We want to build a treadmill for hospital gait labs, where patients relearn to walk after a stroke or an amputation. Each foot gets its own belt with its own speed, and the machine records the force under each foot separately. The whole walking platform also has to tilt, for slopes, and shift sideways, to upset the patient's balance safely. We expect to sell 25 a year. Patients weigh up to 135 kg and the fit ones run, so count on footfalls of 3,000 N. Belts go to 18 km/h. Tilt is 10° each way at 40°/s, shift is 50 mm each way at 500 mm/s. Each belt should be at least 450 mm wide with 1.7 m of supported length, and the gap between them no more than 15 mm. The force signals matter up to 20 Hz.

A falling patient must be caught, with 6 kN as the design load. They also want something to hold on to, good for 1,000 N and adjustable in height by at least 150 mm. Therapists need steps up and a place to work from. Anyone reaching in from outside must stop the machine, and every stop has to brake under control before power goes. With the platform level, nothing on it that people step on or over may be higher than 600 mm. The ceiling is at 3 m and the floor is a concrete slab we may drill. Keep the lot under 1,300 kg.

Supply is 400 V three-phase, 32 A, with about 11 kW in use. The control cabinet comes from a partner; its cables end in M23 plugs for motors and 8-pole M12 plugs for signals. We're a steel fabrication and machining shop. There's no money for moulds or casting patterns, and our deburring drum takes nothing over 300 mm. Aim for a build cost of €75,000.

The designer's answer:

**What has to move, and in what order**

Two belts, a tilt and a sideways shift make four powered motions. A six-legged motion base would give the last two, but it needs six actuators for two motions, and the €75,000 won't stand that. I use a pitch axis across the belts and a slide along that same axis.

The slide can sit under the tilt or on top of it. Underneath, it also pushes pedestals, cylinders and cross member, about 250 kg more. On top, it moves about 600 kg of platform by my weight estimate. With a 135 kg walker, 4,050 N of peak thrust then gives 4,050 / 735 = 5.5 m/s², so full speed comes after 0.5² / (2 x 5.5) = 23 mm. The slide goes on top.

**Keeping the deck low**

The pitch axis sits 378 mm above the floor, because a 290 mm lever and its cylinder have to fit under it. If the 100 mm cross member ran below the belts, their lower runs, now 290 mm up at the drums, would have to clear its top at 428. That lifts the belts by 138 mm to 638 mm, over the limit. So the cross member passes through both belt loops, and the belts lie at 500 mm.

The price is that an endless belt can never come off. Each belt is therefore an open length, closed by a flush plastic lace and a pull-out pin. The old belt pulls the new one in, and the cross member stays where it is.

The cross member is S355 tube with an 8 mm wall. A solid bar would weigh 57 kg against 17 kg, and I need the mass elsewhere. If one cylinder works alone, its 2,130 N m gives at most 2.13e6 x 50 / 4.93e6 = 22 MPa of shear.

**Tilting**

A walker over a drum's axis asks 135 x 9.81 x 1.03 = 1,364 N m. With the platform's own imbalance I estimate 1,870 N m, to be confirmed by weighing. Each pedestal gets a bought electric cylinder with a ball screw of 5 mm lead and a 3.2 N m servo: 3.2 x 2π x 0.9 / 0.005 = 3.6 kN. Two of them on 290 mm levers give about 2,090 N m rated and 4,260 peak. At 10° the lever's cosine takes 1.5% off. A footfall at the deck's end needs 3,000 x 0.945 = 2,835 N m, or about 3,340 with the imbalance, which the peak covers. At 2,500 rpm the platform turns at 41°/s. Either cylinder's 6.5 N m brake holds 2,330 N m alone.

Each lever is clamped to its journal by eight M12 screws. At 62 kN each, friction of 0.2 and 33 mm radius, they hold 3,270 N m. Sealed spherical roller bearings accept small errors between two pedestals anchored to a floor.

**Sliding**

Four size 35 profile rails lie on beds welded to the cross member and ground afterwards, since welding would spoil any earlier flatness. A 750 W servo turns a ball screw of 10 mm lead: 3,000 rpm gives 500 mm/s. At full travel the side boxes stay 29 mm from the pedestal walls. Switches and polyurethane buffers follow past the range.

**Weighing each foot**

Load cells under the deck alone would miss the lengthwise force, because the belt carries that to its drums. A motor outside the weighed frame would add its timing belt's pull to the reading. So each whole belt unit, motor included, rests on six 10 kN cells: three upright, two sideways, one lengthwise.

Every cell works through a steel rod with 6 mm necks. A footfall at the deck's end lies outside the cells, so the nearest upright neck sees 3,000 x 1,465 / 1,040 = 4.2 kN, or 149 MPa. Half of the platform's 600 kg hung on it as well would make that 254, against about 750 for its 42CrMo4. Sideways such a neck gives 12EI/L³ = 300 N/mm, against about 100 kN/mm along a level rod's necks, so little force strays. A calibration takes out the rest. Two 80 x 100 x 6 box beams carry the cells through windows in the belt frames without touching them.

**Belts and drums**

On a 10° slope the walker pushes 230 N along the belt, and friction of 0.2 adds 265 N. A 4.5 kW servo at 25 N m, geared 22:80, gives 88 N m at a 204 mm drum, or 865 N. At 1,700 rpm the belt runs at 18 km/h. Two such motors take 9 of the 11 kW.

The belts are 500 mm wide and 10 mm apart. That gap leaves no room for the usual drum overhang, so the drums reach only 1 mm past the inner edges. A V-profile under each belt, running in a groove in the deck, holds it to about 0.8 mm each way. The inner drum arms are grooved so that the rims can run inside them. Both arms are clamped from the outer side, the inner one through long rods.

**Catching and holding the patient**

An arch on the platform would swing 2,276 x sin 10° = 395 mm at its top each way, so it stands on the floor. Its legs are 76.1 x 4 S355 tube, leaning 574 mm forward. At 6 kN each leg bends by 3,000 x 574 / 15,500 = 111 MPa of the steel's 355, and the inward bow adds a little. An EN 355 absorber in the lanyard limits the fall to 6 kN; the standard tests it with 100 kg, so its maker must confirm 135 kg.

The handrails slide 200 mm in 25 mm steps, on hard-chromed tubes inside 45 x 5.5 posts, both of S355. A dog point in a hole carries the load, so a badly tightened lever can't let the rail slip down. With 1,000 N sideways at the top of a raised rail, 210 mm above its front ball, and no help from the other post, a post sees 1,000 x 1,079 / 6,030 = 179 MPa. At the rail's front end, 229 mm farther on, leverage makes that about 197. A 40 x 3 post would see 359 MPa and reach yield.

The tube inside sees 1,000 x 471 / 2,490 = 189 MPa, which is too near the 205 or so at which 304 stainless yields. The balls' necks are 16 mm thick and lie 195 mm below the rail's top: 1,000 x 195 / 402 = 485 MPa against about 750. At 14 mm they would see 725.

**Making 25 a year**

Without patterns or moulds, the structure is laser-cut plate and sawn tube, tabbed or jigged and welded. Pivot housings are milled from bar. Drums, hubs and pins are turned. Plates up to 300 mm go through the drum; the larger ones with edges in reach get a 0.3 mm chamfer on the router. The side boards are routed phenolic laminate, the decks plywood with a waxed laminate face.

Servos, cylinders, rails, screw, cells, light grids, harness and furniture are bought. Each servo has one hybrid cable to an M23 coupler on a pedestal, 66 mm up, so that a 28 mm plug clears the floor tie by 6 mm. The platform's signals end in 8-pole M12 sockets beside it.

**Building and servicing**

Pedestals are tied together and anchored first. The beams go through both belt frames, the upright cells drop in from above, and the cross member follows before the second side box closes the way in. Drums and belt drives go in next, then the platform is lowered onto the pedestals and the cylinders are pinned. Cables are laid while everything is open from above. Decks, belts, boards and rails finish the platform; arch, light grids, stairs and desk follow. Drums and return rollers come out later with the frames in place.

**Check against the brief**

The model below still lacks the changes that I call for under heights, steps and reaching in. All three hold up its release.

- Belts: met. 489 of their 500 mm lie clear of the side boards where 450 are asked, on 1,890 mm of flat deck for 1,700, with a gap of 11.7 mm at worst for 15.
- Footfalls of 3,000 N: the tilt drive and the necks carry them by the sums above; the plywood deck is to be tested.
- Speeds and travels: met on paper for belts, tilt and shift, with 18 km/h, 41°/s for the 40 asked and 500 mm/s, over 10° and 50 mm each way.
- Heights: met. The side boards are at 516 mm and their corner blocks at 544, under the 600 limit; the arch is at 2,699, under the 3 m ceiling. But lowering it into its 412 mm sockets would take 3,111 mm. Its feet must go on before it is raised, and the model's order, which anchors them first, must change.
- Fall load of 6 kN: the legs carry it by the sum above; joints and anchors are to be tested with a proof load.
- Rail load of 1,000 N: posts, tubes and necks carry it by the sums above, but the balls' grip isn't shown. Near the middle two posts share it; at the front end of a fully raised rail one post can carry it alone. The rail's crown lies 251 mm above the line through its balls, so the two clamps must hold 251 N m by friction. That has to be worked out from the levers' torque; then a test must show that the clamped balls don't slip.
- Rail adjustment: met. The posts lean, so 200 mm of slide gives 188 mm of height, and 150 are needed.
- Steps and workplace: the workplace is met by a desk with the stop button, the steps are missed. There are three treads at 150, 316 and 482 mm, but the top one ends 272 mm behind the side boards, too long a step. The stairs must stand outside the rear grid while the machine runs and roll up to the boards for stepping over, with a switch that keeps all drives stopped while they are there. Where they park has to be worked out together with the rear grid's distance. Their sides reach 32 mm ahead of the tread, and the gap that this leaves is to be tested.
- Forces to 20 Hz: missed by the structure. I estimate that the platform rocks about the pitch axis near 14 Hz. Accelerometers on the amplifier boards let the controller correct for it; to be tested. If that falls short, the tilt drive has to become well over (20 / 14)² = 2 times as stiff, so that the rocking lies clear above 20 Hz.
- Mass: estimated at 1,010 to 1,160 kg of the 1,300 allowed; to be weighed.
- Power: 32 A gives 22 kVA. The nameplates add up to 11.75 kW, but tilt and shift work in bursts; to be measured.
- Reaching in: missed above 600 mm, where the light grids at the sides and front end. The rear has a single beam just over the belts. The grids and their posts must be taller and stand farther out, since the side beams pass 22 mm from a fully shifted board, and a fourth grid must close the rear. Height and distance have to be worked out from the stopping time and the reach through and over the beams, to ISO 13855.
- Stops: light grids, photo-eyes, travel switches and the stop button all call for braking before power goes. The partner's cabinet has to carry it out; to be tested.
- Cost: not costed; parts and hours must be added up against the €75,000 before release. Three actuators for tilt and shift, plate-and-tube welding and standard drives serve it.

Weak spots that stay open: the two units' inner arms stand 2 mm apart and must never touch, or the forces mix; how far they bend toward each other under load has to be calculated. The lace carries about 3.7 kN / 500 mm = 7.4 N/mm at peak, and the belt maker must confirm that. The timing belt's peak pull, 75 N m / 28 mm = 2.7 kN, is close to the usual limit for its width; unless its maker approves that, belt and pulleys must be wider. If the slide hits its buffers at full speed, 75 J over 15 mm puts 5 kN or more on a pedestal, above the drive's own 4.05 kN. Pedestal and anchors need a sum for the buffers' peak force, then a test.

design.py (build123d, millimetres) builds the pieces and their assembly, and ends with product, the parts list, where each made piece names the folder of its shop programs. Its other words: bodies: what moves as one, the first standing still; joins: how the copies of a body hold; joints: a tree, each at 0 in the pose drawn; stops: copies that meet at the end of a range; loops: pins that close a linkage; couples: gears, screws, belts and cables; order: each copy with the way it comes from, and how far; show: about six seconds of the product at work; stands: false if it is held, hung or bolted down; mounted: what a wall, door or bench holds; beside: lies by the product; carries: the load of its use; yearly: how many are made in a year; spec: the ratings, loads, sizes and flows of such a product; drives: what moves each axis; tools: tool points with their payload; harnesses: wires and cables with their ends, holds and runs, cut to length. Part 1 of 5:

FILE: design.py
"""Split-belt force-measuring gait treadmill with pitch and sway, safety arch, light gates, stairs and operator's desk.

x runs along the belts toward the stairs, y toward the walker's right. Sizes named _Y count from the middle plane.
A pair is (from, to). The chain is: pedestals, pitch, cross member, sway, platform, load cells, two belt units.
"""
from collections import defaultdict
from math import asin, cos, degrees, pi, radians, sin, sqrt, tan

from build123d import *


# Axes
PIVOT_Z, PITCH_RANGE, SWAY_RANGE = 378, 10, 50

# Walking belts and drums
BELT_Y, BELT_TOP, BELT_T = (5, 505), 500, 3
DRUM_X, DRUM_D, DRUM_BORE, DRUM_SEAT = 1030, 204, 188, 190
DRUM_Z = BELT_TOP - BELT_T - DRUM_D / 2
IDLER_Y, DRIVE_DRUM_Y = (4, 561), (4, 511)  # both drums stand out beyond both edges of the belt
V_GUIDE_Y, V_GUIDE = 480, (6, 4, 4)  # K6 profile welded under the belt: root, tip and height
DECK_GROOVE_W, DRUM_GROOVE_W, GUIDE_GROOVE_DEPTH = 7, 10, 5  # the deck's groove guides the belt; drums and roller only clear the profile
LACE_FROM_DRUM, LACE_LOOPS, LACE_REACH, LACE_GAP, LACE_PIN_D = 250, 25, 2, 0.3, 1.5
CROWN, CROWN_LENGTH, CROWN_W = 0.4, 100, sum(BELT_Y) - 2 * IDLER_Y[0]  # centred under the belt on both drums
LAGGING_T, BALANCE_R = 2, 72
HUB_RECESS, HUB_W = 10, 26
HUB_Y = (25, IDLER_Y[1] - HUB_RECESS)  # the hubs' outward faces
BEARING_BORE, BEARING_D, DRUM_BEARING_W, PIVOT_BEARING_W = 40, 80, 18, 28  # 6208 and sealed 22208
SHOULDER_BORE, ABUTMENT_D = 72, 48
AXLE_SPIGOT, AXLE_RECESS, AXLE_THREAD, BEARING_FLOAT = 30, 3, 21, 1
RETAINER_D, RETAINER_T, RETAINER_SCREW_R = 170, 3, 52
RETAINER_NIP = 0.2  # each outer ring stands so far out of its hub, and the retainer clamps even the narrowest one
RETURN_D, RETURN_Z, RETURN_SPIGOT = 50, 272, 12
DECK_X, DECK_Y, DECK_T, SLIDE_SHEET_T, SLIDE_EDGE_R = 945, (2, 520), 20, 2, 1.5
DECK_SCREW_Y = (60, 462)

# Belt drive: HTD 8M timing belt, 960 long
TOOTH_PITCH, MOTOR_TEETH, DRUM_TEETH = 8, 22, 80
GROOVE_DEPTH, GROOVE_R, GROOVE_FLARE, TOOTH_TIP_R = 3.6, 2.6, 6, 0.8  # HTD 8M groove, ISO 13050
MOTOR_PULLEY_D, DRUM_PULLEY_D = (round(n * TOOTH_PITCH / pi - 1.37, 1) for n in (MOTOR_TEETH, DRUM_TEETH))
TEETH_W, TIMING_W, TIMING_T, TIMING_CENTRES = 41, 40, 2.5, 265.7
PULLEY_Y = DRIVE_DRUM_Y[1] + 1 + TEETH_W
PULLEY_BORE, PULLEY_SEAT, DRIVE_HUB_W = 176, HUB_Y[1] - PULLEY_Y + TEETH_W, 65
DRUM_PIN_Y, DRUM_PIN_R = DRIVE_DRUM_Y[1] - HUB_W / 2, 75
MOTOR_X, MOTOR_Y = TIMING_CENTRES - DRUM_X, 495
MOTOR_W, MOTOR_LENGTH, MOTOR_SPIGOT, MOTOR_BOLT_R, MOTOR_SHAFT = 142, 410, 130, 82.5, 32  # IEC 60072 flange FT165
MOTOR_SHAFT_END, MOTOR_SHOULDER_D, MOTOR_END_THREAD = 58, 40, 28  # IEC 60072 shaft end with a DIN 332 DS M12 centre hole
PULLEY_HUB_D, PULLEY_HUB_LENGTH, PULLEY_WASHER_T = 43, MOTOR_SHAFT_END + 1.5, 12  # the washer bears on the hub, clear of the shaft's end
PULLEY_AHEAD = 26  # so far toward the drum, the pulley's flanges pass between the teeth of the belt's two runs
MOTOR_SOCKET = (86, 165)  # from the axis, behind the flange
MOTOR_SLIDE, MOTOR_JACK_X, MOTOR_JACK_UP, MOTOR_JACK_LUG, MOTOR_JACK = (-6, 3), -854, 32, (25, 26, 15), 40

# Belt frames
FRAME_X, FRAME_Y, FRAME_T = 915, (21, 555), 8
FRAME_TOP = BELT_TOP - BELT_T - SLIDE_SHEET_T - DECK_T
FRAME_KEEL, FRAME_END_Z = 254, 300
BEARER_X, BEARER_W, BEARER_H = (-850, 850), 16, 32
BRACE_X, BRACE_ANGLE, FRAME_MID = 196, 34, sum(FRAME_Y) / 2  # two bearers lie in a V, which keeps the frame square
TORQUE_TUBE_X, TORQUE_TUBE = (-428, 428, 672), (80, 160, 3)  # closed sections that keep the frame from twisting
TORQUE_TUBE_Z = FRAME_TOP - TORQUE_TUBE[1] / 2
BRIDGE_X = (TORQUE_TUBE_X[1] + TORQUE_TUBE[0] / 2, TORQUE_TUBE_X[2] - TORQUE_TUBE[0] / 2)
BRIDGE_HALF, BRIDGE_TAIL, BRIDGE_T, CELL_CAP, CELL_CAP_SCREW = 55, 28, 15, (94, 60), (34, 17)
FRONT_BULKHEAD_X, BULKHEAD_Z, PLATE_T = -670, 310, 10
FRAME_BRACE_X, FRAME_BRACE_W, FRAME_BRACE_T = (-905, -685), 28, 6
ARM_LENGTH, ARM_W = {-1: 208, 1: 255}, 60
ARM_T, ARM_EAR_X, ARM_EAR_W = {-1: 12, 1: PLATE_T}, {-1: -250, 1: -125}, 15  # of the inner and the outer arm
ARM_FLARE = [(-15, ARM_W / 2), (-55, 70), (-100, 70), (-140, ARM_W / 2)]
ARM_GROOVE_R, ARM_GROOVE_DEPTH = (DRUM_SEAT / 2 - 3, DRUM_D / 2 + 2), FRAME_Y[0] - FRAME_T - IDLER_Y[0] + 1
AXLE_Y = (FRAME_Y[0] - FRAME_T - ARM_T[-1], FRAME_Y[1] + FRAME_T + ARM_T[1])
BLOCK_X, BLOCK_W, BLOCK_H, SLOT_W, SLACKEN = {-1: 871, 1: 838}, 44, 18, 24, 20
CLAMP_BLOCK, SLIDE_BLOCK = {-1: 88, 1: 72}, {-1: 88, 1: 116}  # lengths behind the outer and the inner arms
BLOCK_SCREWS, BLOCK_RODS = {-1: (-33, 11), 1: (-21, 21)}, {-1: (-11, 33), 1: (-46, 46)}  # from the block's middle toward its drum
TONGUE_W, TONGUE_H = SLOT_W - 0.4, FRAME_T - 0.5  # lower than the plate, so that arm and block clamp it
ROD_D, ROD_STUD, ROD_THREAD, ROD_KEY = 14, 28, 15, 8
ROD_Y = (FRAME_Y[0] + BLOCK_H - TONGUE_H, AXLE_Y[1] - 1.5)
JACK_LENGTH, JACK_UP, JACK_PAD = 60, 42, 20
JACK_TIP_X = {way: DRUM_X + x - SLACKEN for way, x in ARM_EAR_X.items()}
GUARD_T, GUARD_LENGTH, GUARD_SCREWS = 2, 370, [(-95, -18), (-95, 18)]
GUARD_PLATE, GUARD_PLATE_T = [(-164, -6), (-118, -77), (58, -56), (76, -6), (62, 52), (-40, 52), (-140, 36)], 3
RIM_Y, RIM_R, RIM_T, RIM_WRAP = (BELT_Y[1] + 6, AXLE_Y[1]), 111, 1.5, 157  # no fingertip passes between rim and belt

# Force measurement: three upright, two sideways and one lengthwise cell under each belt unit, each on a long flexure.
# A 6 x 6 calibration takes out the few percent that the flexures carry across their axes
BEAM_X, BEAM_Y, BEAM_Z, BEAM_W, BEAM_H, BEAM_T = 520, 640, 320, 80, 100, 6
BEAM_TOP, BEAM_FACE = BEAM_Z + BEAM_H, BEAM_X + BEAM_W / 2
BEAM_SCREWS = [(x, y) for x in (-19, 19) for y in (596, 628)]
CELL_D, CELL_H, CELL_LEAD, CELL_THREAD = 50, 40, 35, 17
FLEXURE_NECK, FLEXURE_FILLET, FLEXURE_STUD, FLEXURE_COLLAR, TOMMY_D = 6, 3, 16, 8, 4
UPRIGHT_D, UPRIGHT_FOOT, UPRIGHT_STUD, UPRIGHT_KEY = 20, 5, 20, 5
UPRIGHT_LENGTH = FRAME_TOP - BRIDGE_T - CELL_H - BEAM_Z - BEAM_T
LINK_D, LINK_LENGTH, LINK_THREAD, LINK_NECKS = 16, 230, 19, [(FLEXURE_COLLAR, 36), (168, 196)]
LUG_REACH, LUG_W, LUG_T, LUG_Y = 35, 44, 20, FRAME_Y[1] - LINK_LENGTH - CELL_H
INNER_CELL_Y, OUTER_CELL_Y = FRAME_Y[0] + LUG_REACH, FRAME_Y[1] - LUG_REACH
UPRIGHT_CELLS = [(-1, INNER_CELL_Y), (-1, OUTER_CELL_Y), (1, 270)]  # end, y
SIDE_CELL_X, SIDE_CELL_Z, LONG_CELL = BEAM_FACE + LUG_REACH, {-1: 352, 1: 388}, (OUTER_CELL_Y, 350)
LONG_LEAD_TURN = 45
CABLE_WAY, CABLE_WAY_D, CONDUIT_LENGTH = (MOTOR_Y - MOTOR_SOCKET[1], 392), 32, BEAM_W + 4  # the belt motor's cable passes through beam and tube
LEAD_WAY, LEAD_WAY_D = (585, 451), 18  # the cells' leads pass into the side box

# Cross member and sway drive
TUBE_D, TUBE_WALL, TUBE_Y = 100, 8, 465
JOURNAL_SPIGOT, JOURNAL_BORE, WELD_BEVEL = 20, (54, 140), TUBE_WALL - 1
RAIL_X, RAIL_Y, RAIL_LENGTH, RAIL_W, RAIL_H, RAIL_PITCH = 165, 578, 280, 34, 29, 80  # four size 35 profile rails
RAIL_SCREW_Y = range(-120, 121, RAIL_PITCH)
CARRIAGE_Y, CARRIAGE_H, CARRIAGE_SCREW = 585, 55, 25  # right under the side boxes' inner walls
BED_Z, BED_X, BED_T, DATUM_PIN_Y = 335.5, (-22, 28), 29.5, (-80, 80)
RIB_Y, RIB_Z, RIB_T = (490, 540), (324, 404), 20
SADDLE_X, SADDLE_Z, SADDLE_T = (48, 200), BED_Z + BED_T + CARRIAGE_H, 15
SADDLE_PAD_Y, SADDLE_WAIST_X, SADDLE_SCREW = (540, 630), 160, (66, 613)
SADDLE_WEB_X, SADDLE_WEB = 147, (8, 720, 40)
SCREW_X, SCREW_LEAD, NUT_Y, NUT_BOLT_R, NUT_FLANGE, NUT_BODY = 97, 10, -290, 25.5, 12, 73  # DIN 69051 nut, 25 x 10
NUT_FACING, NUT_FACE_Z = 0.5, 352
BRACKET_Y, BRACKET_W, BRACKET_BORE = (-120, -10), 84, 57
SWAY_STOP = 69  # the buffers' end; steel first meets steel 6 further on
SCREW_LENGTH = BRACKET_Y[0] - NUT_Y + NUT_FLANGE + SWAY_STOP + 9
SWAY_SPIGOT, SWAY_BOLT_R, SUPPORT_BOLT_R, BRACKET_SCREW = 70, 45, 35, (33, 25)
SWAY_MOTOR_LENGTH, SWAY_SOCKET_UP = 168, -20
BUFFER_D, SWAY_BUFFER_H, PITCH_BUFFER_H = 40, 40, 30
SWAY_BUFFER, BUFFER_SEAT_W = (95, 364), 50  # x, z
SWAY_SWITCH = (SWAY_BUFFER[0], RIB_Y[1] + SWAY_RANGE + 6)  # it trips when the rib's face is 3 short of its axis

# Pitch drive
HOUSING_W, HOUSING_Y, HOUSING_Z = 146, (725, 815), (330, 428)
HOUSING_SCREW, HOUSING_HOLE, HOUSING_COUNTERBORE = (57, 794), 16, (28, 18)
HOUSING_DOWEL, DOWEL_SLOT = (36, HOUSING_SCREW[1]), (13, 8.1, 11)  # each housing can slide 2 each way along the axis
CAP_T, HOUSING_WEB, HOUSING_POCKET = 10.5, 43, (67, 47)  # half width and height over the axis
LEVER_Y, LEVER_LENGTH, LEVER_HUB_R, LEVER_TIP_R = (740, 770), 290, 45, 32
LEVER_BELLY = (78, 55)  # from the axis, and radius
PILOT_D, LEVER_BOLT_R, LEVER_COUNTERBORE, DOWEL_DEPTH, LEVER_SLOT = 42, 33, (19, 12.5), 20, (13, 10.1, 12)
PIVOT_BEARING_Y = HOUSING_Y[1] - CAP_T - 0.5 - PIVOT_BEARING_W
CYLINDER_X, CYLINDER_Y, CYLINDER_Z, CYLINDER_SOCKET = 640, 787, PIVOT_Z - LEVER_LENGTH, (-290, 100)
PIN_D, PIN_GROOVE, EYE_BALL, EYE_W, STROKE = 25, (22, 10), 42, 34, 150
LEVER_T = LEVER_Y[1] - LEVER_Y[0]
BUFFER_ANGLE, BUFFER_ARMS, BUFFER_Y, WEB_SPAN = 10.8, (188, 233), 757, (153, 255)  # along the lever's edge
PITCH_SWITCH = (88.5, 95)

# Pedestals
SOLE_T = 12  # every plate that is anchored to the floor
WALL_Y, PEDESTAL_POST_Y, PAD_X, PAD_T = (727, 735), (815, 825), 105, 20  # 29 from the side box at full sway
COVER_T, COVER_R, COVER_RELIEF, FRONT_COVER_Y, REAR_COVER_Y = 1.5, 2, 0.75, 830, 845
FRONT_COVER = [(-947, 4), (10, 4), (10, 320), (-56, 385), (-76, 385), (-269, 385), (-947, 69)]
REAR_COVER = [(5, 7), (1167, 7), (1167, 74), (489, 387), (82, 387), (5, 310)]
FRONT_COVER_FOLDS, REAR_COVER_FOLDS = (4, 5, 6), (1, 2, 3)
FRONT_COVER_SCREWS = [(-355, 332), (-100, 371), (-912, 72), (-932, 36), (-843, 19)]
REAR_COVER_SCREWS = [(185, 19), (950, 19), (127, 371), (582, 329), (1148, 45)]
SEAM_SCREWS = [(20, 36), (20, 280)]
KNOCKOUT_X, KNOCKOUT_W, KNOCKOUT_TOP = 120, 48, 66
PEDESTAL_ANCHORS = [(x, 785) for x in (-780, -220, 810, 1060)]
FOOT_X, FOOT_TOE_Y, FOOT_ANCHORS, GUSSET_TOP = 88, 505, [(-58, 680), (58, 680)], 303
SOLE_WINDOWS = [(-730, -270), (180, 570), (860, 1010)]
WALL_EARTHS, BOX_EARTH, LUG_H, WASHER_T = {"supply": (-28, 110), "strap": (-205, 200)}, (-205, 610), 1, 1
TIE_X, TIE_W, TIE_H, TIE_WALL, TIE_Z, TIE_SCREW = 845, 80, 40, 3, 26, 55
SOCKET_X, SOCKET_Z, SOCKET_PLATE_T, SOCKET_OUT = 700, 50, 6, 20
POWER_SOCKET_Z = 66  # the cabinet's M23 plugs go in over the floor ties
POWER_SOCKETS, POWER_THREAD = [(597, POWER_SOCKET_Z), (555, POWER_SOCKET_Z)], (25, 14)
SMALL_SOCKETS = {"signal": (637, SOCKET_Z), "switch": (690, SOCKET_Z), "safety": (662, SOCKET_Z + 36)}

# Side boxes and side boards
BOX_X, BOX_Y, BOX_Z, BOX_WALL, BOX_PLATE = 690, (582, 644), (310, 504), 4, 6
BOX_MID = sum(BOX_Y) / 2
TRAY_Z = SADDLE_Z + SADDLE_T
TAB_X, TAB_W = range(-600, 601, 150), 40
FACE_OPENING_X = 64
BOARD_X, BOARD_Y, BOARD_END_Y, BOARD_T, BOARD_EDGE_R = 1140, (494, 882), 768, 12, 4
BOARD_TOP = BOX_Z[1] + BOARD_T
BOARD_LUG_X, BOARD_RIB_X, END_RIB_X = 1015, (-590, -295, 0, 295, 590), 985
BOARD_RIB_Y, END_RIB_Y, BOARD_RIB_T, BOARD_RIB_H, RIB_TIP = (526, 805), 750, 16, 32, (25, 12)  # tip: to its screw, and its depth
OUTRIGGER_X, OUTRIGGER = (668, 1000), (60, 30, 3)
EYE_X, EYE_BLOCK_Y, EYE_BLOCK, EYE_UP = 1058, 502, (50, 150, 28), 13
EYE_RECESS, EYE_RECESS_DEPTH = (42, 20, 3.5), 3
EYE_POCKET, EYE_POCKET_DEPTH, EYE_SCREWS = (-17, 30, 17, 130), 22, [(-14, 141), (14, 141)]
POWER_GLAND, SIGNAL_GLAND, SAFETY_GLAND = (290, 604), (245, 626), (325, 629)
AMPLIFIER_X, AMPLIFIER, AMPLIFIER_SCREW, STANDOFF_H = 405, (110, 56, 1.6), (39, 22), 12

# Handrails
POST_X, POST_Y, POST_D, POST_WALL, POST_BEND_R = 640, 610, 45, 5.5, 120
POST_KNEE_Z, POST_UPPER, POST_LEAN = 670, {-1: 525, 1: 513}, {-1: 20, 1: 15}
POST_TOE = {-1: 0.65, 1: 0}  # degrees toward the rear: the two balls then stay one distance apart at every height
POST_PIN_UP, POST_SET_UP, POST_PIN_HOLE, POST_BOSS_DOWN, BOSS_D, BOSS_LENGTH = 20, 140, 8.2, 26, 20, 14
SOCKET_D, SOCKET_WALL, SOCKET_TOP = 54, 4.3, 556
SLIDER_D, SLIDER_WALL, SLIDER_LENGTH, SLIDER_SEAT = 33.7, 4, 466, 8  # length
INDEX_PITCH, INDEX_HOLE, INDEX_DOG, INDEX_TURNS = 25, 7.2, (7, 4.5), (4, 10)  # turns to free the slider, and to come out
STOP_DOWN, STOP_SLOT_W = 242, 6.5
HEAD_D, HEAD_Z, HEAD_SCREW_Z, HEAD_SEAM = 42, (-78, 13), -55, -45
HEAD_THREAD, HEAD_THREAD_TOP, HEAD_FLOOR, SEAT_ANGLE, SEAT_LIP = 36, -25, -61, 15, 15.7
PISTON_D, PISTON_Z, CUP_D, CUP_Z, CUP_ANGLE = 26, (-58, -6.5), 34.2, (-22.5, -18), 30
WEDGE, WEDGE_ANGLE = (11.5, 12, 12), 15  # 5.6 of travel each way lifts the piston 1.5; too steep to lock itself
BALL_D, BALL_NECK, BALL_COLLAR, BALL_SHANK, BALL_GROOVE = 34, 16, 23, 45, (54, 62)
HANDRAIL_D, HANDRAIL_WALL, HANDRAIL_R, HANDRAIL_TILT = 40, 2, 2650, 25
HANDRAIL_CROWN, HANDRAIL_ENDS, HANDRAIL_STRAIGHT = (-150, 255), (-14, 22), 80
STUB_D, STUB_CONE, STUB_LEAN = 36, 30, {-1: 12, 1: -3}
RAIL_LIFT, RAIL_SWING = 200, (-28, 16)  # outward and inward until a neck meets its cap

# Safety arch
ARCH_D, ARCH_WALL, ARCH_FOOT, ARCH_CORNER = 76.1, 4, (765, 1126), (191, 495, 2654)
ARCH_KNEE_Z, ARCH_BOW_R, ARCH_CORNER_R = 1725, 2600, 150
SLEEVE_D, SLEEVE_WALL, SLEEVE_LENGTH, SLEEVE_SCREW_Y, SLEEVE_SET_Y = 90, 6, 360, 110, 60  # EN 10305-1 tube, 1.9 wider inside than the legs
SHELL_Y, SHELL_T, SHELL_WRAP, SHELL_SCREW_Y, SHELL_SCREW_ANGLE = (30, 180), 2, 155, 165, 16
SLEEVE_BOSS_R, ARCH_PLAY = SLEEVE_D / 2 - SLEEVE_WALL + 0.5, (SLEEVE_D - ARCH_D) / 2 - SLEEVE_WALL
ARCH_PLATE_X, ARCH_PLATE_W = (-696, 96), 164
ARCH_ANCHORS = [(x, y) for x in (-668, 68) for y in (-57, 57)]
ARCH_SOCKET_H, ARCH_SET_SCREWS = 412, (62, 362)
ARCH_EYE_DOWN, CARABINER, LANYARD_LENGTH = 86, (112, 58, 10), 395

# Light gates
GATE_AT, GATE_SIZE, GATE_TOP = {-1: (-1178, 940), 1: (1222, 940)}, {-1: (140, 70), 1: (140, 140)}, {-1: 642, 1: 646}
GATE_WALL, GATE_R, GATE_CAP_T, GATE_PLUG = 3, 6, 5, 14
GATE_WINDOW_W, GATE_WINDOW_Z = {-1: 50, 1: 80}, (136, 608)  # the rear windows face forward
GATE_ANCHOR_R, GATE_ANCHOR_ANGLES = {-1: 102, 1: 136}, {-1: (0, 125, 235), 1: (160, 266, 4)}
GRID_OFFSET, GRID_SIZE, GRID_SCREW, GRID_SOCKET = 38, (50, 34, 605), 14, (-39, 90)
GRID_Y = BOARD_Y[1] + SWAY_RANGE + 22  # the beams pass outside the side board at full sway
CROSS_GRID, CROSS_SOCKET, CROSS_WINDOW_W, CROSS_WINDOW_Z = (-44, 3), (12, -31), 20, 26  # a third grid looks across the front end

# Stairs
STAIR_Y, STAIR_T, STAIR_R, STAIR_FLANGE = 477, 6, 10, 54
STAIR_SIDE = [(1380, 78), (2038, 78), (2038, 142), (1614, 487), (1380, 487)]
STAIR_CUTOUT = [(1442, 132), (1762, 132), (1442, 405)]
TREADS, TREAD_DEPTH, TREAD_H, TREAD_T = [(1923, 150), (1719, 316), (1515, 482)], 206, 23, 3
STIFFENER = (80, 20, 2)
CASTOR_X, CASTOR_IN, CASTOR_H = (1432, 2015), 30, 62
STAIR_RAIL_D, STAIR_RAIL_WALL, STAIR_RAIL_R = 38, 2, 90
STAIR_RAIL = [(1405, 420, 0), (1405, 1397, 0), (1993, 916, 0), (1993, 84, 0)]

# Operator's place
DESK_X, DESK_Y, DESK_H, DESK_T = (1556, 2190), (698, 2500), 734, 18
CONSOLE_AT, CONSOLE, CONSOLE_FLAT, CONSOLE_SLOPE, CONSOLE_WALL = (1730, 977), (158, 154, 86), 50, 16, 3
CONSOLE_SCREW, CONSOLE_BASE_T, CONSOLE_BUTTON_Y, CONSOLE_SOCKET_Z = (71, 69), 2, (10, -42), 30
CHAIRS = {"near chair": (2390, 1140, -2), "far chair": (2415, 1915, 16)}  # x, y, turn

# Wiring
MOTOR_CABLE_D = {1.5: 13, 2.5: 14.5}  # by the section of the phases
SIGNAL_CABLE_D, CELL_CABLE_D, SENSOR_CABLE_D, TWIN_CABLE_D, EARTH_WIRE_D = 6.5, 3.2, 3.9, 7.8, 4.8
SWITCH_LENGTH, EYE_LENGTH, GLAND_Z, CLIP_H, BUTTON_DEPTH, SOCKET_DEPTH = 60, 48, (-8, 24), 5, 30, 22
WALL_CLIP_X, HORN_CLIP_X, SWITCH_CLIP, EYE_CLIP = (190, 360, 530), 1018, (255, 462), (490, 464)  # x, z
BEAM_CLIP, TRAY_CLIP = (538, 415), (542, BOX_MID)  # x, y

EDGE_BREAK = 0.3  # the router breaks the large plates' open cut edges by so much; they are drawn square
THREAD_PITCH = {3: 0.5, 4: 0.7, 5: 0.8, 6: 1, 8: 1.25, 10: 1.5, 12: 1.75, HEAD_THREAD: 1.5}
X, Y, Z = Vector(1, 0, 0), Vector(0, 1, 0), Vector(0, 0, 1)
ON = (Align.CENTER, Align.CENTER, Align.MIN)
SIDES, ENDS = {-1: "left", 1: "right"}, {-1: "front", 1: "rear"}


# Features that the pieces share

def ring_of(radius, angles=(45, 135, 225, 315), centre=(0, 0)):
    return [(centre[0] + radius * cos(radians(a)), centre[1] + radius * sin(radians(a))) for a in angles]


def corners(x, y, centre=(0, 0)):
    return [(centre[0] + i * x, centre[1] + j * y) for i in (-1, 1) for j in (-1, 1)]


def outline(points, radius=0, mode=Mode.ADD):
    shape = Face(Wire.make_polygon(points))
    add(shape.fillet_2d(radius, shape.vertices()) if radius else shape, mode=mode)


def window(x0, y0, x1, y1, radius=0, mode=Mode.SUBTRACT):
    outline([(x0, y0), (x1, y0), (x1, y1), (x0, y1)], radius, mode)


def holes(diameter, points):
    with Locations(*points):
        Circle(diameter / 2, mode=Mode.SUBTRACT)


def box_section(width, height, wall):
    RectangleRounded(width, height, 2 * wall)
    RectangleRounded(width - 2 * wall, height - 2 * wall, wall, mode=Mode.SUBTRACT)


def wrap(circles, mode=Mode.ADD):
    """The outline of a band drawn tight round circles (x, y, radius), listed anticlockwise."""
    runs = []
    for (x0, y0, r0), (x1, y1, r1) in zip(circles, circles[1:] + circles[:1]):
        span = Vector(x1 - x0, y1 - y0)
        normal = span.normalized().rotate(Axis.Z, degrees(asin((r0 - r1) / span.length)) - 90)
        runs.append((Vector(x0, y0) + normal * r0, Vector(x1, y1) + normal * r1))
    edges = []
    for (a, b), (c, _) in zip(runs, runs[1:] + runs[:1]):
        edges += [Edge.make_line(a, b), Edge.make_tangent_arc(b, b - a, c)]
    add(Face(Wire(edges)), mode=mode)


def barrel(diameter, z0, z1, points=((0, 0),), plane=Plane.XY, mode=Mode.ADD):
    """Cylinders from z0 to z1 along the normal of a plane."""
    with Locations(*[plane.location * Pos(x, y, z0) for x, y in points]):
        Cylinder(diameter / 2, z1 - z0, align=ON, mode=mode)


def bore(diameter, z0, z1, points=((0, 0),), plane=Plane.XY):
    barrel(diameter, z0, z1, points, plane, Mode.SUBTRACT)


def block(xs, ys, zs, mode=Mode.ADD):
    with Locations((sum(xs) / 2, sum(ys) / 2, sum(zs) / 2)):
        Box(abs(xs[1] - xs[0]), abs(ys[1] - ys[0]), abs(zs[1] - zs[0]), mode=mode)


def hexagon(flats, z0, z1, mode=Mode.ADD):
    face = Face(Wire.make_polygon([(x, y, z0) for x, y in ring_of(flats / sqrt(3), range(0, 360, 60))]))
    extrude(face, z1 - z0, dir=Z, mode=mode)


def key_socket(flats, z):
    """A broached hexagon as deep as it is wide, with room for the chips under it."""
    hexagon(flats, z - flats, z, Mode.SUBTRACT)
    bore(flats - 0.1, z - flats - 2, z)


def tapped(size, depth, points=((0, 0),), plane=Plane.XY):
    """Blind threads that go in against the normal of a plane, drilled three pitches deeper."""
    bore(size, -depth, 0, points, plane)
    bore(round(size - THREAD_PITCH[size], 1), -depth - 3 * THREAD_PITCH[size], 0, points, plane)


def countersunk(size, points, z):
    """Seats for ISO 10642 heads."""
    with Locations(*[(x, y, z) for x, y in points]):
        CounterSinkHole((size + 1) / 2, 1.12 * size, counter_sink_angle=90)


def turned(profile, mode=Mode.ADD):
    """Revolves (radius, z) points about Z."""
    revolve(Face(Wire.make_polygon([(r, 0, z) for r, z in profile])), Axis.Z, mode=mode)


def flanges(points, edges, height, thickness, radius, relief=0):
    """Folds up the numbered edges of an anticlockwise sheet outline that lies on z = 0."""
    for k in edges:
        a, b = Vector(points[k]), Vector(points[(k + 1) % len(points)])
        along, outer = (b - a).normalized(), radius + thickness
        with BuildSketch(Plane(a + along * relief, x_dir=along.cross(Z), z_dir=-along)) as section:
            with Locations((0, outer)):
                Circle(outer)
                Circle(radius, mode=Mode.SUBTRACT)
            window(0, 0, outer, outer, mode=Mode.INTERSECT)
            window(radius, outer, outer, height, mode=Mode.ADD)
        extrude(section.sketch, (b - a).length - 2 * relief, dir=along)


def bent(points, radii, diameter, wall=0):
    """Sweeps a tube or rod through corner points, with one bend radius for each corner."""
    points = [Vector(p) for p in points]
    edges, last = [], points[0]
    for before, corner, after, radius in zip(points, points[1:], points[2:], radii):
        into, out = (corner - before).normalized(), (after - corner).normalized()
        setback = radius * tan(radians(into.get_angle(out)) / 2)
        edges.append(Edge.make_line(last, corner - into * setback))
        last = corner + out * setback
        edges.append(Edge.make_tangent_arc(corner - into * setback, into, last))
    edges.append(Edge.make_line(last, points[-1]))
    with BuildSketch(Plane(points[0], z_dir=points[1] - points[0])) as section:
        Circle(diameter / 2)
        if wall:
            Circle(diameter / 2 - wall, mode=Mode.SUBTRACT)
    sweep(section.sketch, Wire(edges))


# Pedestals

def make_pedestal_wall():
    pad_z = HOUSING_Z[0] - PAD_T
    with BuildPart() as wall:
        with BuildSketch():
            outline([(-946, 0), (1165, 0), (1165, 74), (489, 386), (PAD_X, 386), (PAD_X, pad_z),
                     (-PAD_X, pad_z), (-PAD_X, 345), (-80, 345), (-80, 384), (-269, 384), (-946, 69)])
            holes(6, [*FRONT_COVER_SCREWS, *REAR_COVER_SCREWS, *WALL_EARTHS.values()])
            holes(11, [(e * TIE_X + i * TIE_SCREW, TIE_Z) for e in ENDS for i in (-1, 1)])
            holes(12, [(e * PITCH_SWITCH[0], PITCH_SWITCH[1]) for e in ENDS])
            window(150, 115, 275, 250, 20)  # way for the pitch motor's cable
            outline([(-675, 70), (-235, 70), (-235, 345), (-265, 345), (-675, 150)], 15, Mode.SUBTRACT)
            outline([(305, 135), (940, 135), (480, 348), (305, 348)], 12, Mode.SUBTRACT)
        extrude(amount=(WALL_Y[1] - WALL_Y[0]) / 2, both=True)
    return wall.part


def make_pedestal_sole():
    with BuildPart() as sole:
        with BuildSketch():
            window(-820, WALL_Y[1], 1100, PEDESTAL_POST_Y[1], mode=Mode.ADD)
            holes(18, PEDESTAL_ANCHORS)
            for x0, x1 in SOLE_WINDOWS:
                window(x0, WALL_Y[1] + 18, x1, PEDESTAL_POST_Y[1] - 16, 20)
        extrude(amount=SOLE_T / 2, both=True)
    return sole.part


def make_pedestal_foot():  # with its gusset it takes the sway drive's tilting moment into the floor
    half = [(22, FOOT_TOE_Y), (FOOT_X, FOOT_ANCHORS[0][1] - 30), (FOOT_X, WALL_Y[0])]
    with BuildPart() as foot:
        with BuildSketch():
            outline(half + [(-x, y) for x, y in reversed(half)])
            holes(18, FOOT_ANCHORS)
            with Locations((WALL_EARTHS["supply"][0], WALL_Y[0])):
                SlotOverall(36, 16, rotation=90, mode=Mode.SUBTRACT)  # way for the earth wire
        extrude(amount=SOLE_T / 2, both=True)
    return foot.part


def make_pedestal_gusset():
    toe, heel = FOOT_TOE_Y + 8, WALL_Y[0]
    with BuildPart() as gusset:
        with BuildSketch():
            outline([(toe, SOLE_T), (heel, SOLE_T), (heel, GUSSET_TOP), (heel - 12, GUSSET_TOP), (toe, SOLE_T + 15)])
            outline([(toe + 62, SOLE_T + 40), (heel - 25, SOLE_T + 40), (heel - 25, GUSSET_TOP - 78)], 15, Mode.SUBTRACT)
        extrude(amount=PLATE_T / 2, both=True)
    return gusset.part


def make_pedestal_post():
    top = HOUSING_Z[0] - PAD_T
    with BuildPart() as post:
        with BuildSketch():
            outline([(-150, SOLE_T), (150, SOLE_T), (PAD_X + 5, top), (-PAD_X - 5, top)])
            window(-80, CYLINDER_Z - 24, 80, CYLINDER_Z + 28, 20)  # the lever's pin swings here
            holes(6, SEAM_SCREWS)
        extrude(amount=PLATE_T / 2, both=True)
    return post.part


def make_pedestal_pad():
    with BuildPart() as pad:
        with BuildSketch():
            window(-PAD_X, HOUSING_Y[0], PAD_X, PEDESTAL_POST_Y[1], mode=Mode.ADD)
            window(-76, LEVER_Y[0] - 2, 76, LEVER_Y[1] + 3, 4)
            holes(12, [(e * HOUSING_SCREW[0], HOUSING_SCREW[1]) for e in ENDS])
            holes(8, [(e * HOUSING_DOWEL[0], HOUSING_DOWEL[1]) for e in ENDS])
        extrude(amount=PAD_T / 2, both=True)
    return pad.part


def make_buffer_web():
    with BuildPart() as web:
        with BuildSketch():
            window(WALL_Y[1], -WEB_SPAN[1], PEDESTAL_POST_Y[0], -WEB_SPAN[0], mode=Mode.ADD)
            holes(8, [(BUFFER_Y, -arm) for arm in BUFFER_ARMS])
        extrude(amount=PLATE_T / 2, both=True)
    return web.part


def make_cylinder_lug():
    depth = LEVER_Y[1] - WALL_Y[1]
    with BuildPart() as lug:
        block((-38, 38), (SOLE_T - CYLINDER_Z, LEVER_TIP_R), (-depth, 0))
        bore(PIN_D, -depth, 0)
        bore(8, -LEVER_TIP_R, 0, [(0, -LEVER_T / 2)], Plane.XZ)
    return lug.part


def make_eye_pin(allowance=0):
    """A plain fitted shank through the cylinder's eye and a reamed hole; a set screw in its groove keeps it in."""
    r, end, root = PIN_D / 2 - 0.005 + allowance, -EYE_W - LEVER_T, PIN_GROOVE[0] / 2
    low, high = (end + LEVER_T / 2 + i * PIN_GROOVE[1] / 2 for i in (-1, 1))
    with BuildPart() as pin:
        turned([(0, end), (r - 1, end), (r, end + 1), (r, low), (root, low), (root, high), (r, high), (r, 0), (16, 0), (16, 5), (15, 6), (0, 6)])
        tapped(8, 14, plane=Plane.XY.offset(6))  # for a puller
    return pin.part


def make_socket_plate(motors):
    with BuildPart() as plate:
        with BuildSketch():
            window(POWER_SOCKETS[motors - 1][0] - 28, SOCKET_Z - 30, WALL_Y[0], SOCKET_Z + 56, 2, Mode.ADD)
            holes(POWER_THREAD[0], POWER_SOCKETS[:motors])
            holes(16, SMALL_SOCKETS.values())
        extrude(amount=SOCKET_PLATE_T / 2, both=True)
    return plate.part


def make_floor_tie():
    with BuildPart() as tie:
        with BuildSketch():
            box_section(TIE_W, TIE_H, TIE_WALL)
        extrude(amount=WALL_Y[0] - PLATE_T, both=True)
    return tie.part


def make_tie_plate():
    with BuildPart() as plate:
        with BuildSketch():
            RectangleRounded(2 * TIE_SCREW + 32, 2 * TIE_Z, 4)
            holes(10, [(-TIE_SCREW, 0), (TIE_SCREW, 0)])
            holes(14, [(0, 0)])  # vent
        extrude(amount=PLATE_T / 2, both=True)
    return plate.part


def make_front_cover(side):
    with BuildPart() as cover:
        with BuildSketch():
            outline(FRONT_COVER)
            holes(7, FRONT_COVER_SCREWS)
        extrude(amount=COVER_T)
        flanges(FRONT_COVER, FRONT_COVER_FOLDS, FRONT_COVER_Y + COVER_T - HOUSING_Y[0], COVER_T, COVER_R, COVER_RELIEF)
        if side < 0:
            mirror(about=Plane.XY, mode=Mode.REPLACE)
    return cover.part


def make_rear_cover(side):
    with BuildSketch() as knockout:  # a tongue that is broken out where cables come over the floor
        with Locations((KNOCKOUT_X, 0)):
            SlotOverall(2 * KNOCKOUT_TOP, KNOCKOUT_W, rotation=90)
            SlotOverall(2 * (KNOCKOUT_TOP - COVER_T), KNOCKOUT_W - 2 * COVER_T, rotation=90, mode=Mode.SUBTRACT)
        split(bisect_by=Plane((0, 11, 0), z_dir=Y))
    with BuildPart() as cover:
        with BuildSketch():
            outline(REAR_COVER)
            holes(7, REAR_COVER_SCREWS + SEAM_SCREWS)
            add(knockout.sketch, mode=Mode.SUBTRACT)
        extrude(amount=COVER_T)
        flanges(REAR_COVER, REAR_COVER_FOLDS, REAR_COVER_Y + COVER_T - HOUSING_Y[0], COVER_T, COVER_R, COVER_RELIEF)
        if side < 0:
            mirror(about=Plane.XY, mode=Mode.REPLACE)
    return cover.part


# Pitch axis

def housing_pocket():
    """Room for the lever's hub, open at the bottom."""
    half, top = HOUSING_POCKET
    with BuildSketch() as pocket:
        window(-half, -2 * top, half, top, 30, Mode.ADD)
    return pocket.sketch

def make_pivot_housing():
    """The outer ring slides in its seat. The two housings' shoulders locate the axis, one for each way."""
    depth, seat = HOUSING_Y[1] - HOUSING_Y[0], HOUSING_Y[1] - PIVOT_BEARING_Y
    bottom, top = (z - PIVOT_Z for z in HOUSING_Z)
    screws = [(e * HOUSING_SCREW[0], HOUSING_SCREW[1] - HOUSING_Y[1]) for e in ENDS]
    dowels = [(e * HOUSING_DOWEL[0], HOUSING_DOWEL[1] - HOUSING_Y[1]) for e in ENDS]
    with BuildPart() as housing:
        block((-HOUSING_W / 2, HOUSING_W / 2), (bottom, top), (-depth, 0))
        turned([(0, 0), (BEARING_D / 2 + 1, 0), (BEARING_D / 2, -1), (BEARING_D / 2, -seat), (0, -seat)], Mode.SUBTRACT)
        bore(SHOULDER_BORE, -HOUSING_WEB, 0)
        extrude(Plane.XY.offset(-depth) * housing_pocket(), depth - HOUSING_WEB, mode=Mode.SUBTRACT)
        bore(HOUSING_HOLE, -top, -bottom, screws, Plane.XZ)
        bore(HOUSING_COUNTERBORE[0], -top, HOUSING_COUNTERBORE[1] - top, screws, Plane.XZ)
        with BuildSketch(Plane.XZ.offset(-bottom)):
            with Locations(*dowels):
                SlotOverall(*DOWEL_SLOT[:2], rotation=90)
        extrude(amount=-DOWEL_SLOT[2], mode=Mode.SUBTRACT)
    return housing.part


def make_pivot_cap():
    r = BEARING_D / 2 + 0.045  # pressed in flush, clear of the outer ring
    with BuildPart() as cap:
        turned([(0, 0), (r - 1, 0), (r, -1), (r, 1 - CAP_T), (r - 0.5, -CAP_T), (0, -CAP_T)])
        bore(SHOULDER_BORE, -CAP_T, -4)
        bore(5, -CAP_T, 0)  # an M5 screw jacks the cap out
    return cap.part


def make_cross_tube():
    with BuildPart() as tube:
        barrel(TUBE_D, -TUBE_Y, TUBE_Y)
        bore(TUBE_D - 2 * TUBE_WALL, -TUBE_Y, TUBE_Y)
    return tube.part


def lever_screws():
    """The ninth place on the circle is the dowel's."""
    return ring_of(LEVER_BOLT_R, range(40, 360, 40))


def make_journal():
    """One piece from the ribs to the lever. Its spigot backs the full-penetration bevel weld to the cross tube."""
    r, neck, collar, step = TUBE_D / 2, HOUSING_Y[0] - TUBE_Y - 3, LEVER_Y[0] - TUBE_Y, LEVER_Y[1] - TUBE_Y - 0.5
    end = PIVOT_BEARING_Y + PIVOT_BEARING_W - TUBE_Y - 0.5
    spigot, pilot, seat = r - TUBE_WALL - 0.15, PILOT_D / 2 - 0.015, BEARING_BORE / 2 + 0.008  # m5 seat
    with BuildPart() as journal:
        turned([(0, -JOURNAL_SPIGOT), (spigot - 1, -JOURNAL_SPIGOT), (spigot, 1 - JOURNAL_SPIGOT), (spigot, 0), (r - WELD_BEVEL, 0),
                (r, WELD_BEVEL), (r, neck - 5), (LEVER_HUB_R, neck), (LEVER_HUB_R, collar), (pilot, collar), (pilot, step - 1),
                (seat, step), (seat, end - 1), (seat - 1, end), (0, end)])
        bore(JOURNAL_BORE[0], -JOURNAL_SPIGOT, JOURNAL_BORE[1] - JOURNAL_SPIGOT)
        bore(10, collar - DOWEL_DEPTH - 2, collar, [(LEVER_BOLT_R, 0)])
        tapped(12, 26, lever_screws(), Plane.XY.offset(collar))
        tapped(8, 19, plane=Plane.XY.offset(end))
    return journal.part


def make_lever():  # the dowel clocks it in a radial slot, so no hole has to match the journal's
    belly = (LEVER_BELLY[0], 0, LEVER_BELLY[1])
    with BuildPart() as lever:
        with BuildSketch():
            wrap([(0, 0, LEVER_HUB_R), belly, (LEVER_LENGTH, 0, LEVER_TIP_R), belly])
            holes(PILOT_D, [(0, 0)])
            holes(13, lever_screws())
            holes(PIN_D, [(LEVER_LENGTH, 0)])
        extrude(amount=LEVER_T)
        bore(LEVER_COUNTERBORE[0], LEVER_T - LEVER_COUNTERBORE[1], LEVER_T, lever_screws())
        with BuildSketch():
            with Locations((LEVER_BOLT_R, 0)):
                SlotOverall(*LEVER_SLOT[:2])
        extrude(amount=LEVER_SLOT[2], mode=Mode.SUBTRACT)
        bore(8, -2 * LEVER_TIP_R, 2 * LEVER_TIP_R, [(LEVER_LENGTH, LEVER_T / 2)], Plane.XZ)  # from both edges: it serves both sides
    return lever.part


def make_spacer_ring():  # its flange spans the lever's counterbores
    with BuildPart() as ring:
        barrel(64, 0, 3.5)
        barrel(ABUTMENT_D, 0, PIVOT_BEARING_Y - LEVER_Y[1])
        Hole(BEARING_BORE / 2 + 0.25)
    return ring.part


def make_end_washer():
    with BuildPart() as washer:
        barrel(ABUTMENT_D, 0, 6)
        countersunk(8, [(0, 0)], 6)
    return washer.part


# Sway axis

def nut_screws():
    return ring_of(NUT_BOLT_R, (0, 180, 225, 315), (SCREW_X, PIVOT_Z))


def make_rib():  # it reaches from a journal under a rail's bed
    (heel, tip), (low, high), top = (RAIL_X + x for x in BED_X), RIB_Z, BED_Z + BED_T
    with BuildPart() as rib:
        with BuildSketch():
            outline([(22, low), (tip, low), (tip, BED_Z), (heel, BED_Z), (heel, top - 3), (heel - 16, top + 3), (heel - 31, high), (22, high)])
            holes(TUBE_D, [(0, PIVOT_Z)])
            holes(5, [(heel - 0.5, BED_Z + 1.5)])  # relief for the bed's edge
        extrude(amount=(RIB_Y[1] - RIB_Y[0]) / 2, both=True)
    return rib.part


def make_nut_rib():
    with BuildPart() as rib:
        with BuildSketch():
            window(22, RIB_Z[0], SCREW_X + 37, PIVOT_Z + 14, mode=Mode.ADD)
            holes(TUBE_D, [(0, PIVOT_Z)])
            with Locations((SCREW_X, PIVOT_Z + 20)):
                SlotCenterToCenter(40, 40.6, rotation=90, mode=Mode.SUBTRACT)
            holes(6, nut_screws())
        extrude(amount=RIB_T / 2, both=True)
        with BuildSketch(Plane.XZ.offset(-NUT_FACE_Z)):  # the nut's seat, milled square to the rails
            with Locations((SCREW_X, RIB_T / 2 - NUT_FACING + 8)):
                SlotCenterToCenter(68, 16)
        extrude(amount=-TUBE_D, mode=Mode.SUBTRACT)
    return rib.part


def make_rail_bed():
    with BuildPart() as bed:
        block((-RAIL_LENGTH / 2, RAIL_LENGTH / 2), BED_X, (0, BED_T))
        bore(8, 0, BED_T, [(y, 0) for y in RAIL_SCREW_Y])
        bore(6, 0, BED_T, [(y, RAIL_W / 2 + 3) for y in DATUM_PIN_Y])
    return bed.part


def carriage_screws(row):
    """Row -1 holds a carriage under its pad; row 1 passes through the side box's tray as well."""
    return [(RAIL_X + i * CARRIAGE_SCREW, CARRIAGE_Y + row * CARRIAGE_SCREW) for i in (-1, 1)]


def bracket_screws():
    return corners(*BRACKET_SCREW, (SCREW_X, sum(BRACKET_Y) / 2))


def pad_outline(side):
    on_side = lambda points: [(x, side * y) for x, y in points]
    low, high = sorted(side * y for y in SADDLE_PAD_Y)
    window(SADDLE_X[0], low, SADDLE_X[1], high, 6, Mode.ADD)
    holes(10, on_side([SADDLE_SCREW]))
    holes(12, on_side([SWAY_SWITCH]))
    holes(9, on_side(carriage_screws(-1) + carriage_screws(1)))


def make_carriage_pad():
    with BuildPart() as pad:
        with BuildSketch():
            pad_outline(1)
        extrude(amount=SADDLE_T / 2, both=True)
    return pad.part


def make_saddle():  # the pads of both rear carriages, and between them the seat of the sway drive
    with BuildPart() as saddle:
        with BuildSketch():
            window(SADDLE_X[0], -SADDLE_PAD_Y[0] - 10, SADDLE_WAIST_X, SADDLE_PAD_Y[0] + 10, mode=Mode.ADD)
            for s in SIDES:
                pad_outline(s)
            for y0, y1 in ((-340, BRACKET_Y[0] - 60), (BRACKET_Y[1] + 60, 340)):
                window(SCREW_X - 27, y0, SCREW_X + 35, y1, 25)
            holes(9, bracket_screws())
        extrude(amount=SADDLE_T)
    return saddle.part


def make_saddle_web():
    with BuildPart() as web:
        Box(*SADDLE_WEB, align=ON)
    return web.part


def make_sway_bracket():
    length, r, spigot = BRACKET_Y[1] - BRACKET_Y[0], BRACKET_BORE / 2, SWAY_SPIGOT / 2
    with BuildPart() as bracket:
        Box(BRACKET_W, BRACKET_W, length, align=ON)
        turned([(0, 0), (r + 0.5, 0), (r, 0.5), (r, length - 4), (spigot, length - 4), (spigot, length - 0.5),
                (spigot + 0.5, length), (0, length)], Mode.SUBTRACT)
        tapped(6, 15, ring_of(SWAY_BOLT_R), Plane.XY.offset(length))
        tapped(6, 15, ring_of(SUPPORT_BOLT_R), Plane.YX)
        tapped(8, 17, corners(*BRACKET_SCREW), Plane((0, BRACKET_W / 2, length / 2), X, Y))
        bore(14, 0, BRACKET_W, [(0, 44), (0, 90)], Plane.XZ)  # for the key of the coupling's screws
    return bracket.part


# Carrier

def make_cross_beam():
    """The upright flexures stand inside it, on its floor, in holes that let them find their place."""
    uprights = [(0, s * y) for _, y in UPRIGHT_CELLS for s in SIDES]
    both = lambda y, z: [(s * y, z - BEAM_Z) for s in SIDES]
    with BuildPart() as beam:
        with BuildSketch(Plane.XZ):
            with Locations((0, BEAM_H / 2)):
                box_section(BEAM_W, BEAM_H, BEAM_T)
        extrude(amount=BEAM_Y, both=True)
        bore(13, 0, BEAM_T, uprights)
        bore(UPRIGHT_D + 5, BEAM_H - BEAM_T, BEAM_H, uprights)
        bore(8, 0, BEAM_T, [(x, s * y) for x, y in BEAM_SCREWS for s in SIDES])
        bore(CABLE_WAY_D, -BEAM_W, BEAM_W, both(*CABLE_WAY), Plane.YZ)
        bore(14, 0, BEAM_W, both(*LONG_CELL), Plane.YZ)
        bore(22, -BEAM_W, 0, both(*LONG_CELL), Plane.YZ)  # for the screw and its key
    return beam.part


def make_cell_lug(hole):
    with BuildPart() as lug:
        with BuildSketch():
            window(-LUG_REACH, -LUG_W / 2, LUG_W / 2, LUG_W / 2, mode=Mode.ADD)
            holes(hole, [(0, 0)])
        extrude(amount=LUG_T / 2, both=True)
    return lug.part


def rib_notches():
    for x in BOARD_RIB_X:
        window(x - BOARD_RIB_T / 2 - 0.2, BOX_Z[1] - BOARD_RIB_H, x + BOARD_RIB_T / 2 + 0.2, BOX_Z[1])


def make_box_face():
    with BuildPart() as face:
        with BuildSketch():
            window(-BOX_X, BOX_Z[0], BOX_X, BOX_Z[1], 2, Mode.ADD)
            with Locations(*[(x, z) for x in TAB_X for z in (BEAM_Z - BOX_PLATE / 2, TRAY_Z + BOX_PLATE / 2)]):
                Rectangle(TAB_W + 0.2, BOX_PLATE + 0.2, mode=Mode.SUBTRACT)
            window(-FACE_OPENING_X, RIB_Z[0], FACE_OPENING_X, TRAY_Z - 3, 6)
            for e in ENDS:  # the rails pass through, just behind the pedestal
                window(e * (RAIL_X + BED_X[0] - 4), BED_Z - 4, e * (RAIL_X + BED_X[1] + 4), BED_Z + BED_T + RAIL_H + 4, 6)
            holes(36, [(-664, 384), (412, 384), (508, 384)])
            window(552, 382, 584, 430, 6)
            holes(16, [(e * POST_X, BEAM_Z + POST_PIN_UP) for e in ENDS])
            holes(9, [(-664, 426), (-630, 428), (-672, 336), (-595, 385), (-571, 385), (664, 426), (-330, 418), (440, 424), (440, 384), (664, 335)])
            with Locations((-606, 355), (-515, 355)):
                SlotOverall(16, 5, mode=Mode.SUBTRACT)
            holes(6.6, [(e * x, z) for e in ENDS for x, z in (SWAY_BUFFER, (POST_X, BEAM_Z + POST_SET_UP))])
            rib_notches()
        extrude(amount=BOX_WALL / 2, both=True)
    return face.part


def make_box_back():
    horn = [(BOX_X, BOX_Z[0]), (BOX_X, 410), (BOARD_X - 30, 478), (BOARD_X - 30, BOX_Z[1])]
    with BuildPart() as back:
        with BuildSketch():
            outline(horn + [(-x, z) for x, z in reversed(horn)], 2)
            window(-SADDLE_X[1] - 3, BEAM_Z, SADDLE_X[1] + 3, TRAY_Z, 2)
            for e in ENDS:
                window(e * (POWER_GLAND[0] - 30), 345, e * (POWER_GLAND[0] + 30), 424, 20)
                window(e * (BEAM_X - BEAM_W / 2 - 2), BEAM_Z, e * (BEAM_FACE + 2), BEAM_TOP + 3, 10)
                holes(LEAD_WAY_D, [(e * LEAD_WAY[0], LEAD_WAY[1])])
            rib_notches()
            holes(19, ring_of(MOTOR_BOLT_R, (45, 135), (MOTOR_X, DRUM_Z)))  # for the motor's upper screws
        extrude(amount=BOX_WALL / 2, both=True)
    return back.part


def tabbed_strip():
    window(BOX_WALL - BOX_X, BOX_Y[0], BOX_X - BOX_WALL, BOX_Y[1], mode=Mode.ADD)
    with Locations(*[(x, BOX_Y[1]) for x in TAB_X]):
        Rectangle(TAB_W, 2 * BOX_WALL - 3)


def make_box_floor():
    with BuildPart() as floor:
        with BuildSketch():
            tabbed_strip()
            holes(9, [(e * BEAM_X + x, y) for e in ENDS for x, y in BEAM_SCREWS])
            holes(25, [(-POWER_GLAND[0], POWER_GLAND[1])])
            holes(20, [POWER_GLAND])
            holes(6, [BOX_EARTH])
            holes(16, [(e * x, y) for e in ENDS for x, y in (SIGNAL_GLAND, SAFETY_GLAND)])
        extrude(amount=BOX_PLATE / 2, both=True)
    return floor.part


def make_box_tray():
    with BuildPart() as tray:
        with BuildSketch():
            tabbed_strip()
            for e in ENDS:
                holes(SOCKET_D + 0.4, [(e * POST_X, POST_Y)])
                window(e * POST_X - 14, BOX_Y[0], e * POST_X + 14, POST_Y)
                for diameter, points in ((13.5, [SWAY_SWITCH]), (11, [SADDLE_SCREW]), (10, carriage_screws(1))):
                    holes(diameter, [(e * x, y) for x, y in points])
                holes(4.2, corners(*AMPLIFIER_SCREW, (e * AMPLIFIER_X, BOX_MID)))
                window(e * 232, BOX_Y[0] + 12, e * 330, BOX_Y[1] - 6, 8)
        extrude(amount=BOX_PLATE / 2, both=True)
    return tray.part


def make_buffer_seat():  # it leads a sway buffer's force into floor and tray
    with BuildPart() as seat:
        with BuildSketch():
            window(-BUFFER_SEAT_W / 2, BEAM_Z, BUFFER_SEAT_W / 2, TRAY_Z, mode=Mode.ADD)
            holes(6.6, [(0, SWAY_BUFFER[1])])
        extrude(amount=PLATE_T / 2, both=True)
    return seat.part


def make_box_end():
    with BuildPart() as end:
        with BuildSketch():
            window(BOX_Y[0], BOX_Z[0], BOX_Y[1], BOX_Z[1] - OUTRIGGER[1], mode=Mode.ADD)
        extrude(amount=BOX_WALL / 2, both=True)
    return end.part


def make_outrigger():  # carries the board's end
    with BuildPart() as tube:
        with BuildSketch():
            box_section(*OUTRIGGER)
        extrude(amount=OUTRIGGER_X[1] - OUTRIGGER_X[0])
    return tube.part


def make_board_lug():
    with BuildPart() as lug:
        Box(30, BOX_Y[1] - BOX_Y[0], PLATE_T)
        Hole(4)
    return lug.part


def make_board_rib():  # it lies across the side box and carries both edges of the board
    (nose, tip), root = BOARD_RIB_Y, (BOX_Y[0] - BOX_WALL - 4, BOX_Y[1] + BOX_WALL + 8)
    with BuildPart() as rib:
        with BuildSketch():
            outline([(nose, 0), (nose, -RIB_TIP[1]), (root[0] - 6, -22), (root[0], -BOARD_RIB_H), (root[1], -BOARD_RIB_H), (tip, -RIB_TIP[1]), (tip, 0)])
        extrude(amount=BOARD_RIB_T / 2, both=True)
        bore(8, 0, BOARD_RIB_H, [(BOX_MID, 0), (tip - RIB_TIP[0], 0)], Plane.XZ)
    return rib.part


def make_end_rib():
    root = BOX_Y[0] + OUTRIGGER[0]
    with BuildPart() as rib:
        with BuildSketch():
            outline([(root, 0), (root, -OUTRIGGER[1]), (END_RIB_Y, -RIB_TIP[1]), (END_RIB_Y, 0)])
        extrude(amount=BOARD_RIB_T / 2, both=True)
        bore(8, 0, BOARD_RIB_H, [(END_RIB_Y - RIB_TIP[0], 0)], Plane.XZ)
    return rib.part


def board_screws():
    return ([(x, y) for x in BOARD_RIB_X for y in (BOX_MID, BOARD_RIB_Y[1] - RIB_TIP[0])]
            + [(e * x, y) for e in ENDS for x, y in ((BOARD_LUG_X, BOX_MID), (END_RIB_X, END_RIB_Y - RIB_TIP[0]))])


def board_outline():
    with BuildSketch() as shape:
        with BuildLine():
            Polyline((-BOARD_X, BOARD_END_Y), (-BOARD_X, BOARD_Y[0]), (BOARD_X, BOARD_Y[0]), (BOARD_X, BOARD_END_Y))
            ThreePointArc((BOARD_X, BOARD_END_Y), (0, BOARD_Y[1]), (-BOARD_X, BOARD_END_Y))
        make_face()
        fillet(shape.vertices(), 12)
    return shape.sketch


def make_side_board():
    with BuildPart() as board:
        extrude(board_outline(), BOARD_T, dir=Z)
        fillet(board.edges().group_by(Axis.Z)[-1], BOARD_EDGE_R)
        with BuildSketch():
            for e in ENDS:
                window(e * EYE_X - 15, 586, e * EYE_X + 15, 628, 8, Mode.ADD)
        extrude(amount=BOARD_T, mode=Mode.SUBTRACT)
        bore(SOCKET_D + 1, 0, BOARD_T, [(e * POST_X, POST_Y) for e in ENDS])
        bore(5.5, 0, BOARD_T, [(e * EYE_X + x, EYE_BLOCK_Y + y) for e in ENDS for x, y in EYE_SCREWS])
        countersunk(8, board_screws(), BOARD_T)
    return board.part


def make_corner_block():
    width, length, height = EYE_BLOCK
    with BuildPart() as hood:
        block((-width / 2, width / 2), (0, length), (0, height))
        chamfer(hood.edges().group_by(Axis.Z)[-1].filter_by(Axis.Y), 1.5)
        with BuildSketch():
            window(*EYE_POCKET, 7, Mode.ADD)
        extrude(amount=EYE_POCKET_DEPTH, mode=Mode.SUBTRACT)
        with BuildSketch(Plane.XZ, Plane.XZ.offset(-length)):
            with Locations((0, EYE_UP)):
                RectangleRounded(*EYE_RECESS)
        extrude(amount=EYE_RECESS_DEPTH, both=True, mode=Mode.SUBTRACT)
        bore(12, -EYE_POCKET[1], 0, [(0, EYE_UP)], Plane.XZ)
        tapped(5, 10, [(x, -y) for x, y in EYE_SCREWS], Plane((0, 0, 0), X, -Z))
    return hood.part


def make_amplifier_board():
    with BuildPart() as board:
        with BuildSketch():
            Rectangle(*AMPLIFIER[:2])
            holes(3.2, corners(*AMPLIFIER_SCREW))
        extrude(amount=AMPLIFIER[2])
    return board.part


# Belt units

def frame_outline():
    """What both side plates of a belt frame have: the cross member's window and the slots for the drums' blocks."""
    outline([(-FRAME_X, FRAME_END_Z), (-60, FRAME_KEEL), (60, FRAME_KEEL), (FRAME_X, FRAME_END_Z),
             (FRAME_X, FRAME_TOP), (-FRAME_X, FRAME_TOP)], 4)
    window(-SADDLE_X[1] - 12, RIB_Z[0] - 12, SADDLE_X[1] + 12, TRAY_Z + 8, 12)
    for e, reach in ((-1, SLIDE_BLOCK[-1] / 2), (1, SLIDE_BLOCK[1] / 2 + SLACKEN)):
        window(e * (BLOCK_X[e] - reach), DRUM_Z - SLOT_W / 2, e * DRUM_X, DRUM_Z + SLOT_W / 2)
    holes(DRUM_D + 4, [(DRUM_X - SLACKEN, DRUM_Z)])  # room for the idler when the belt is slackened
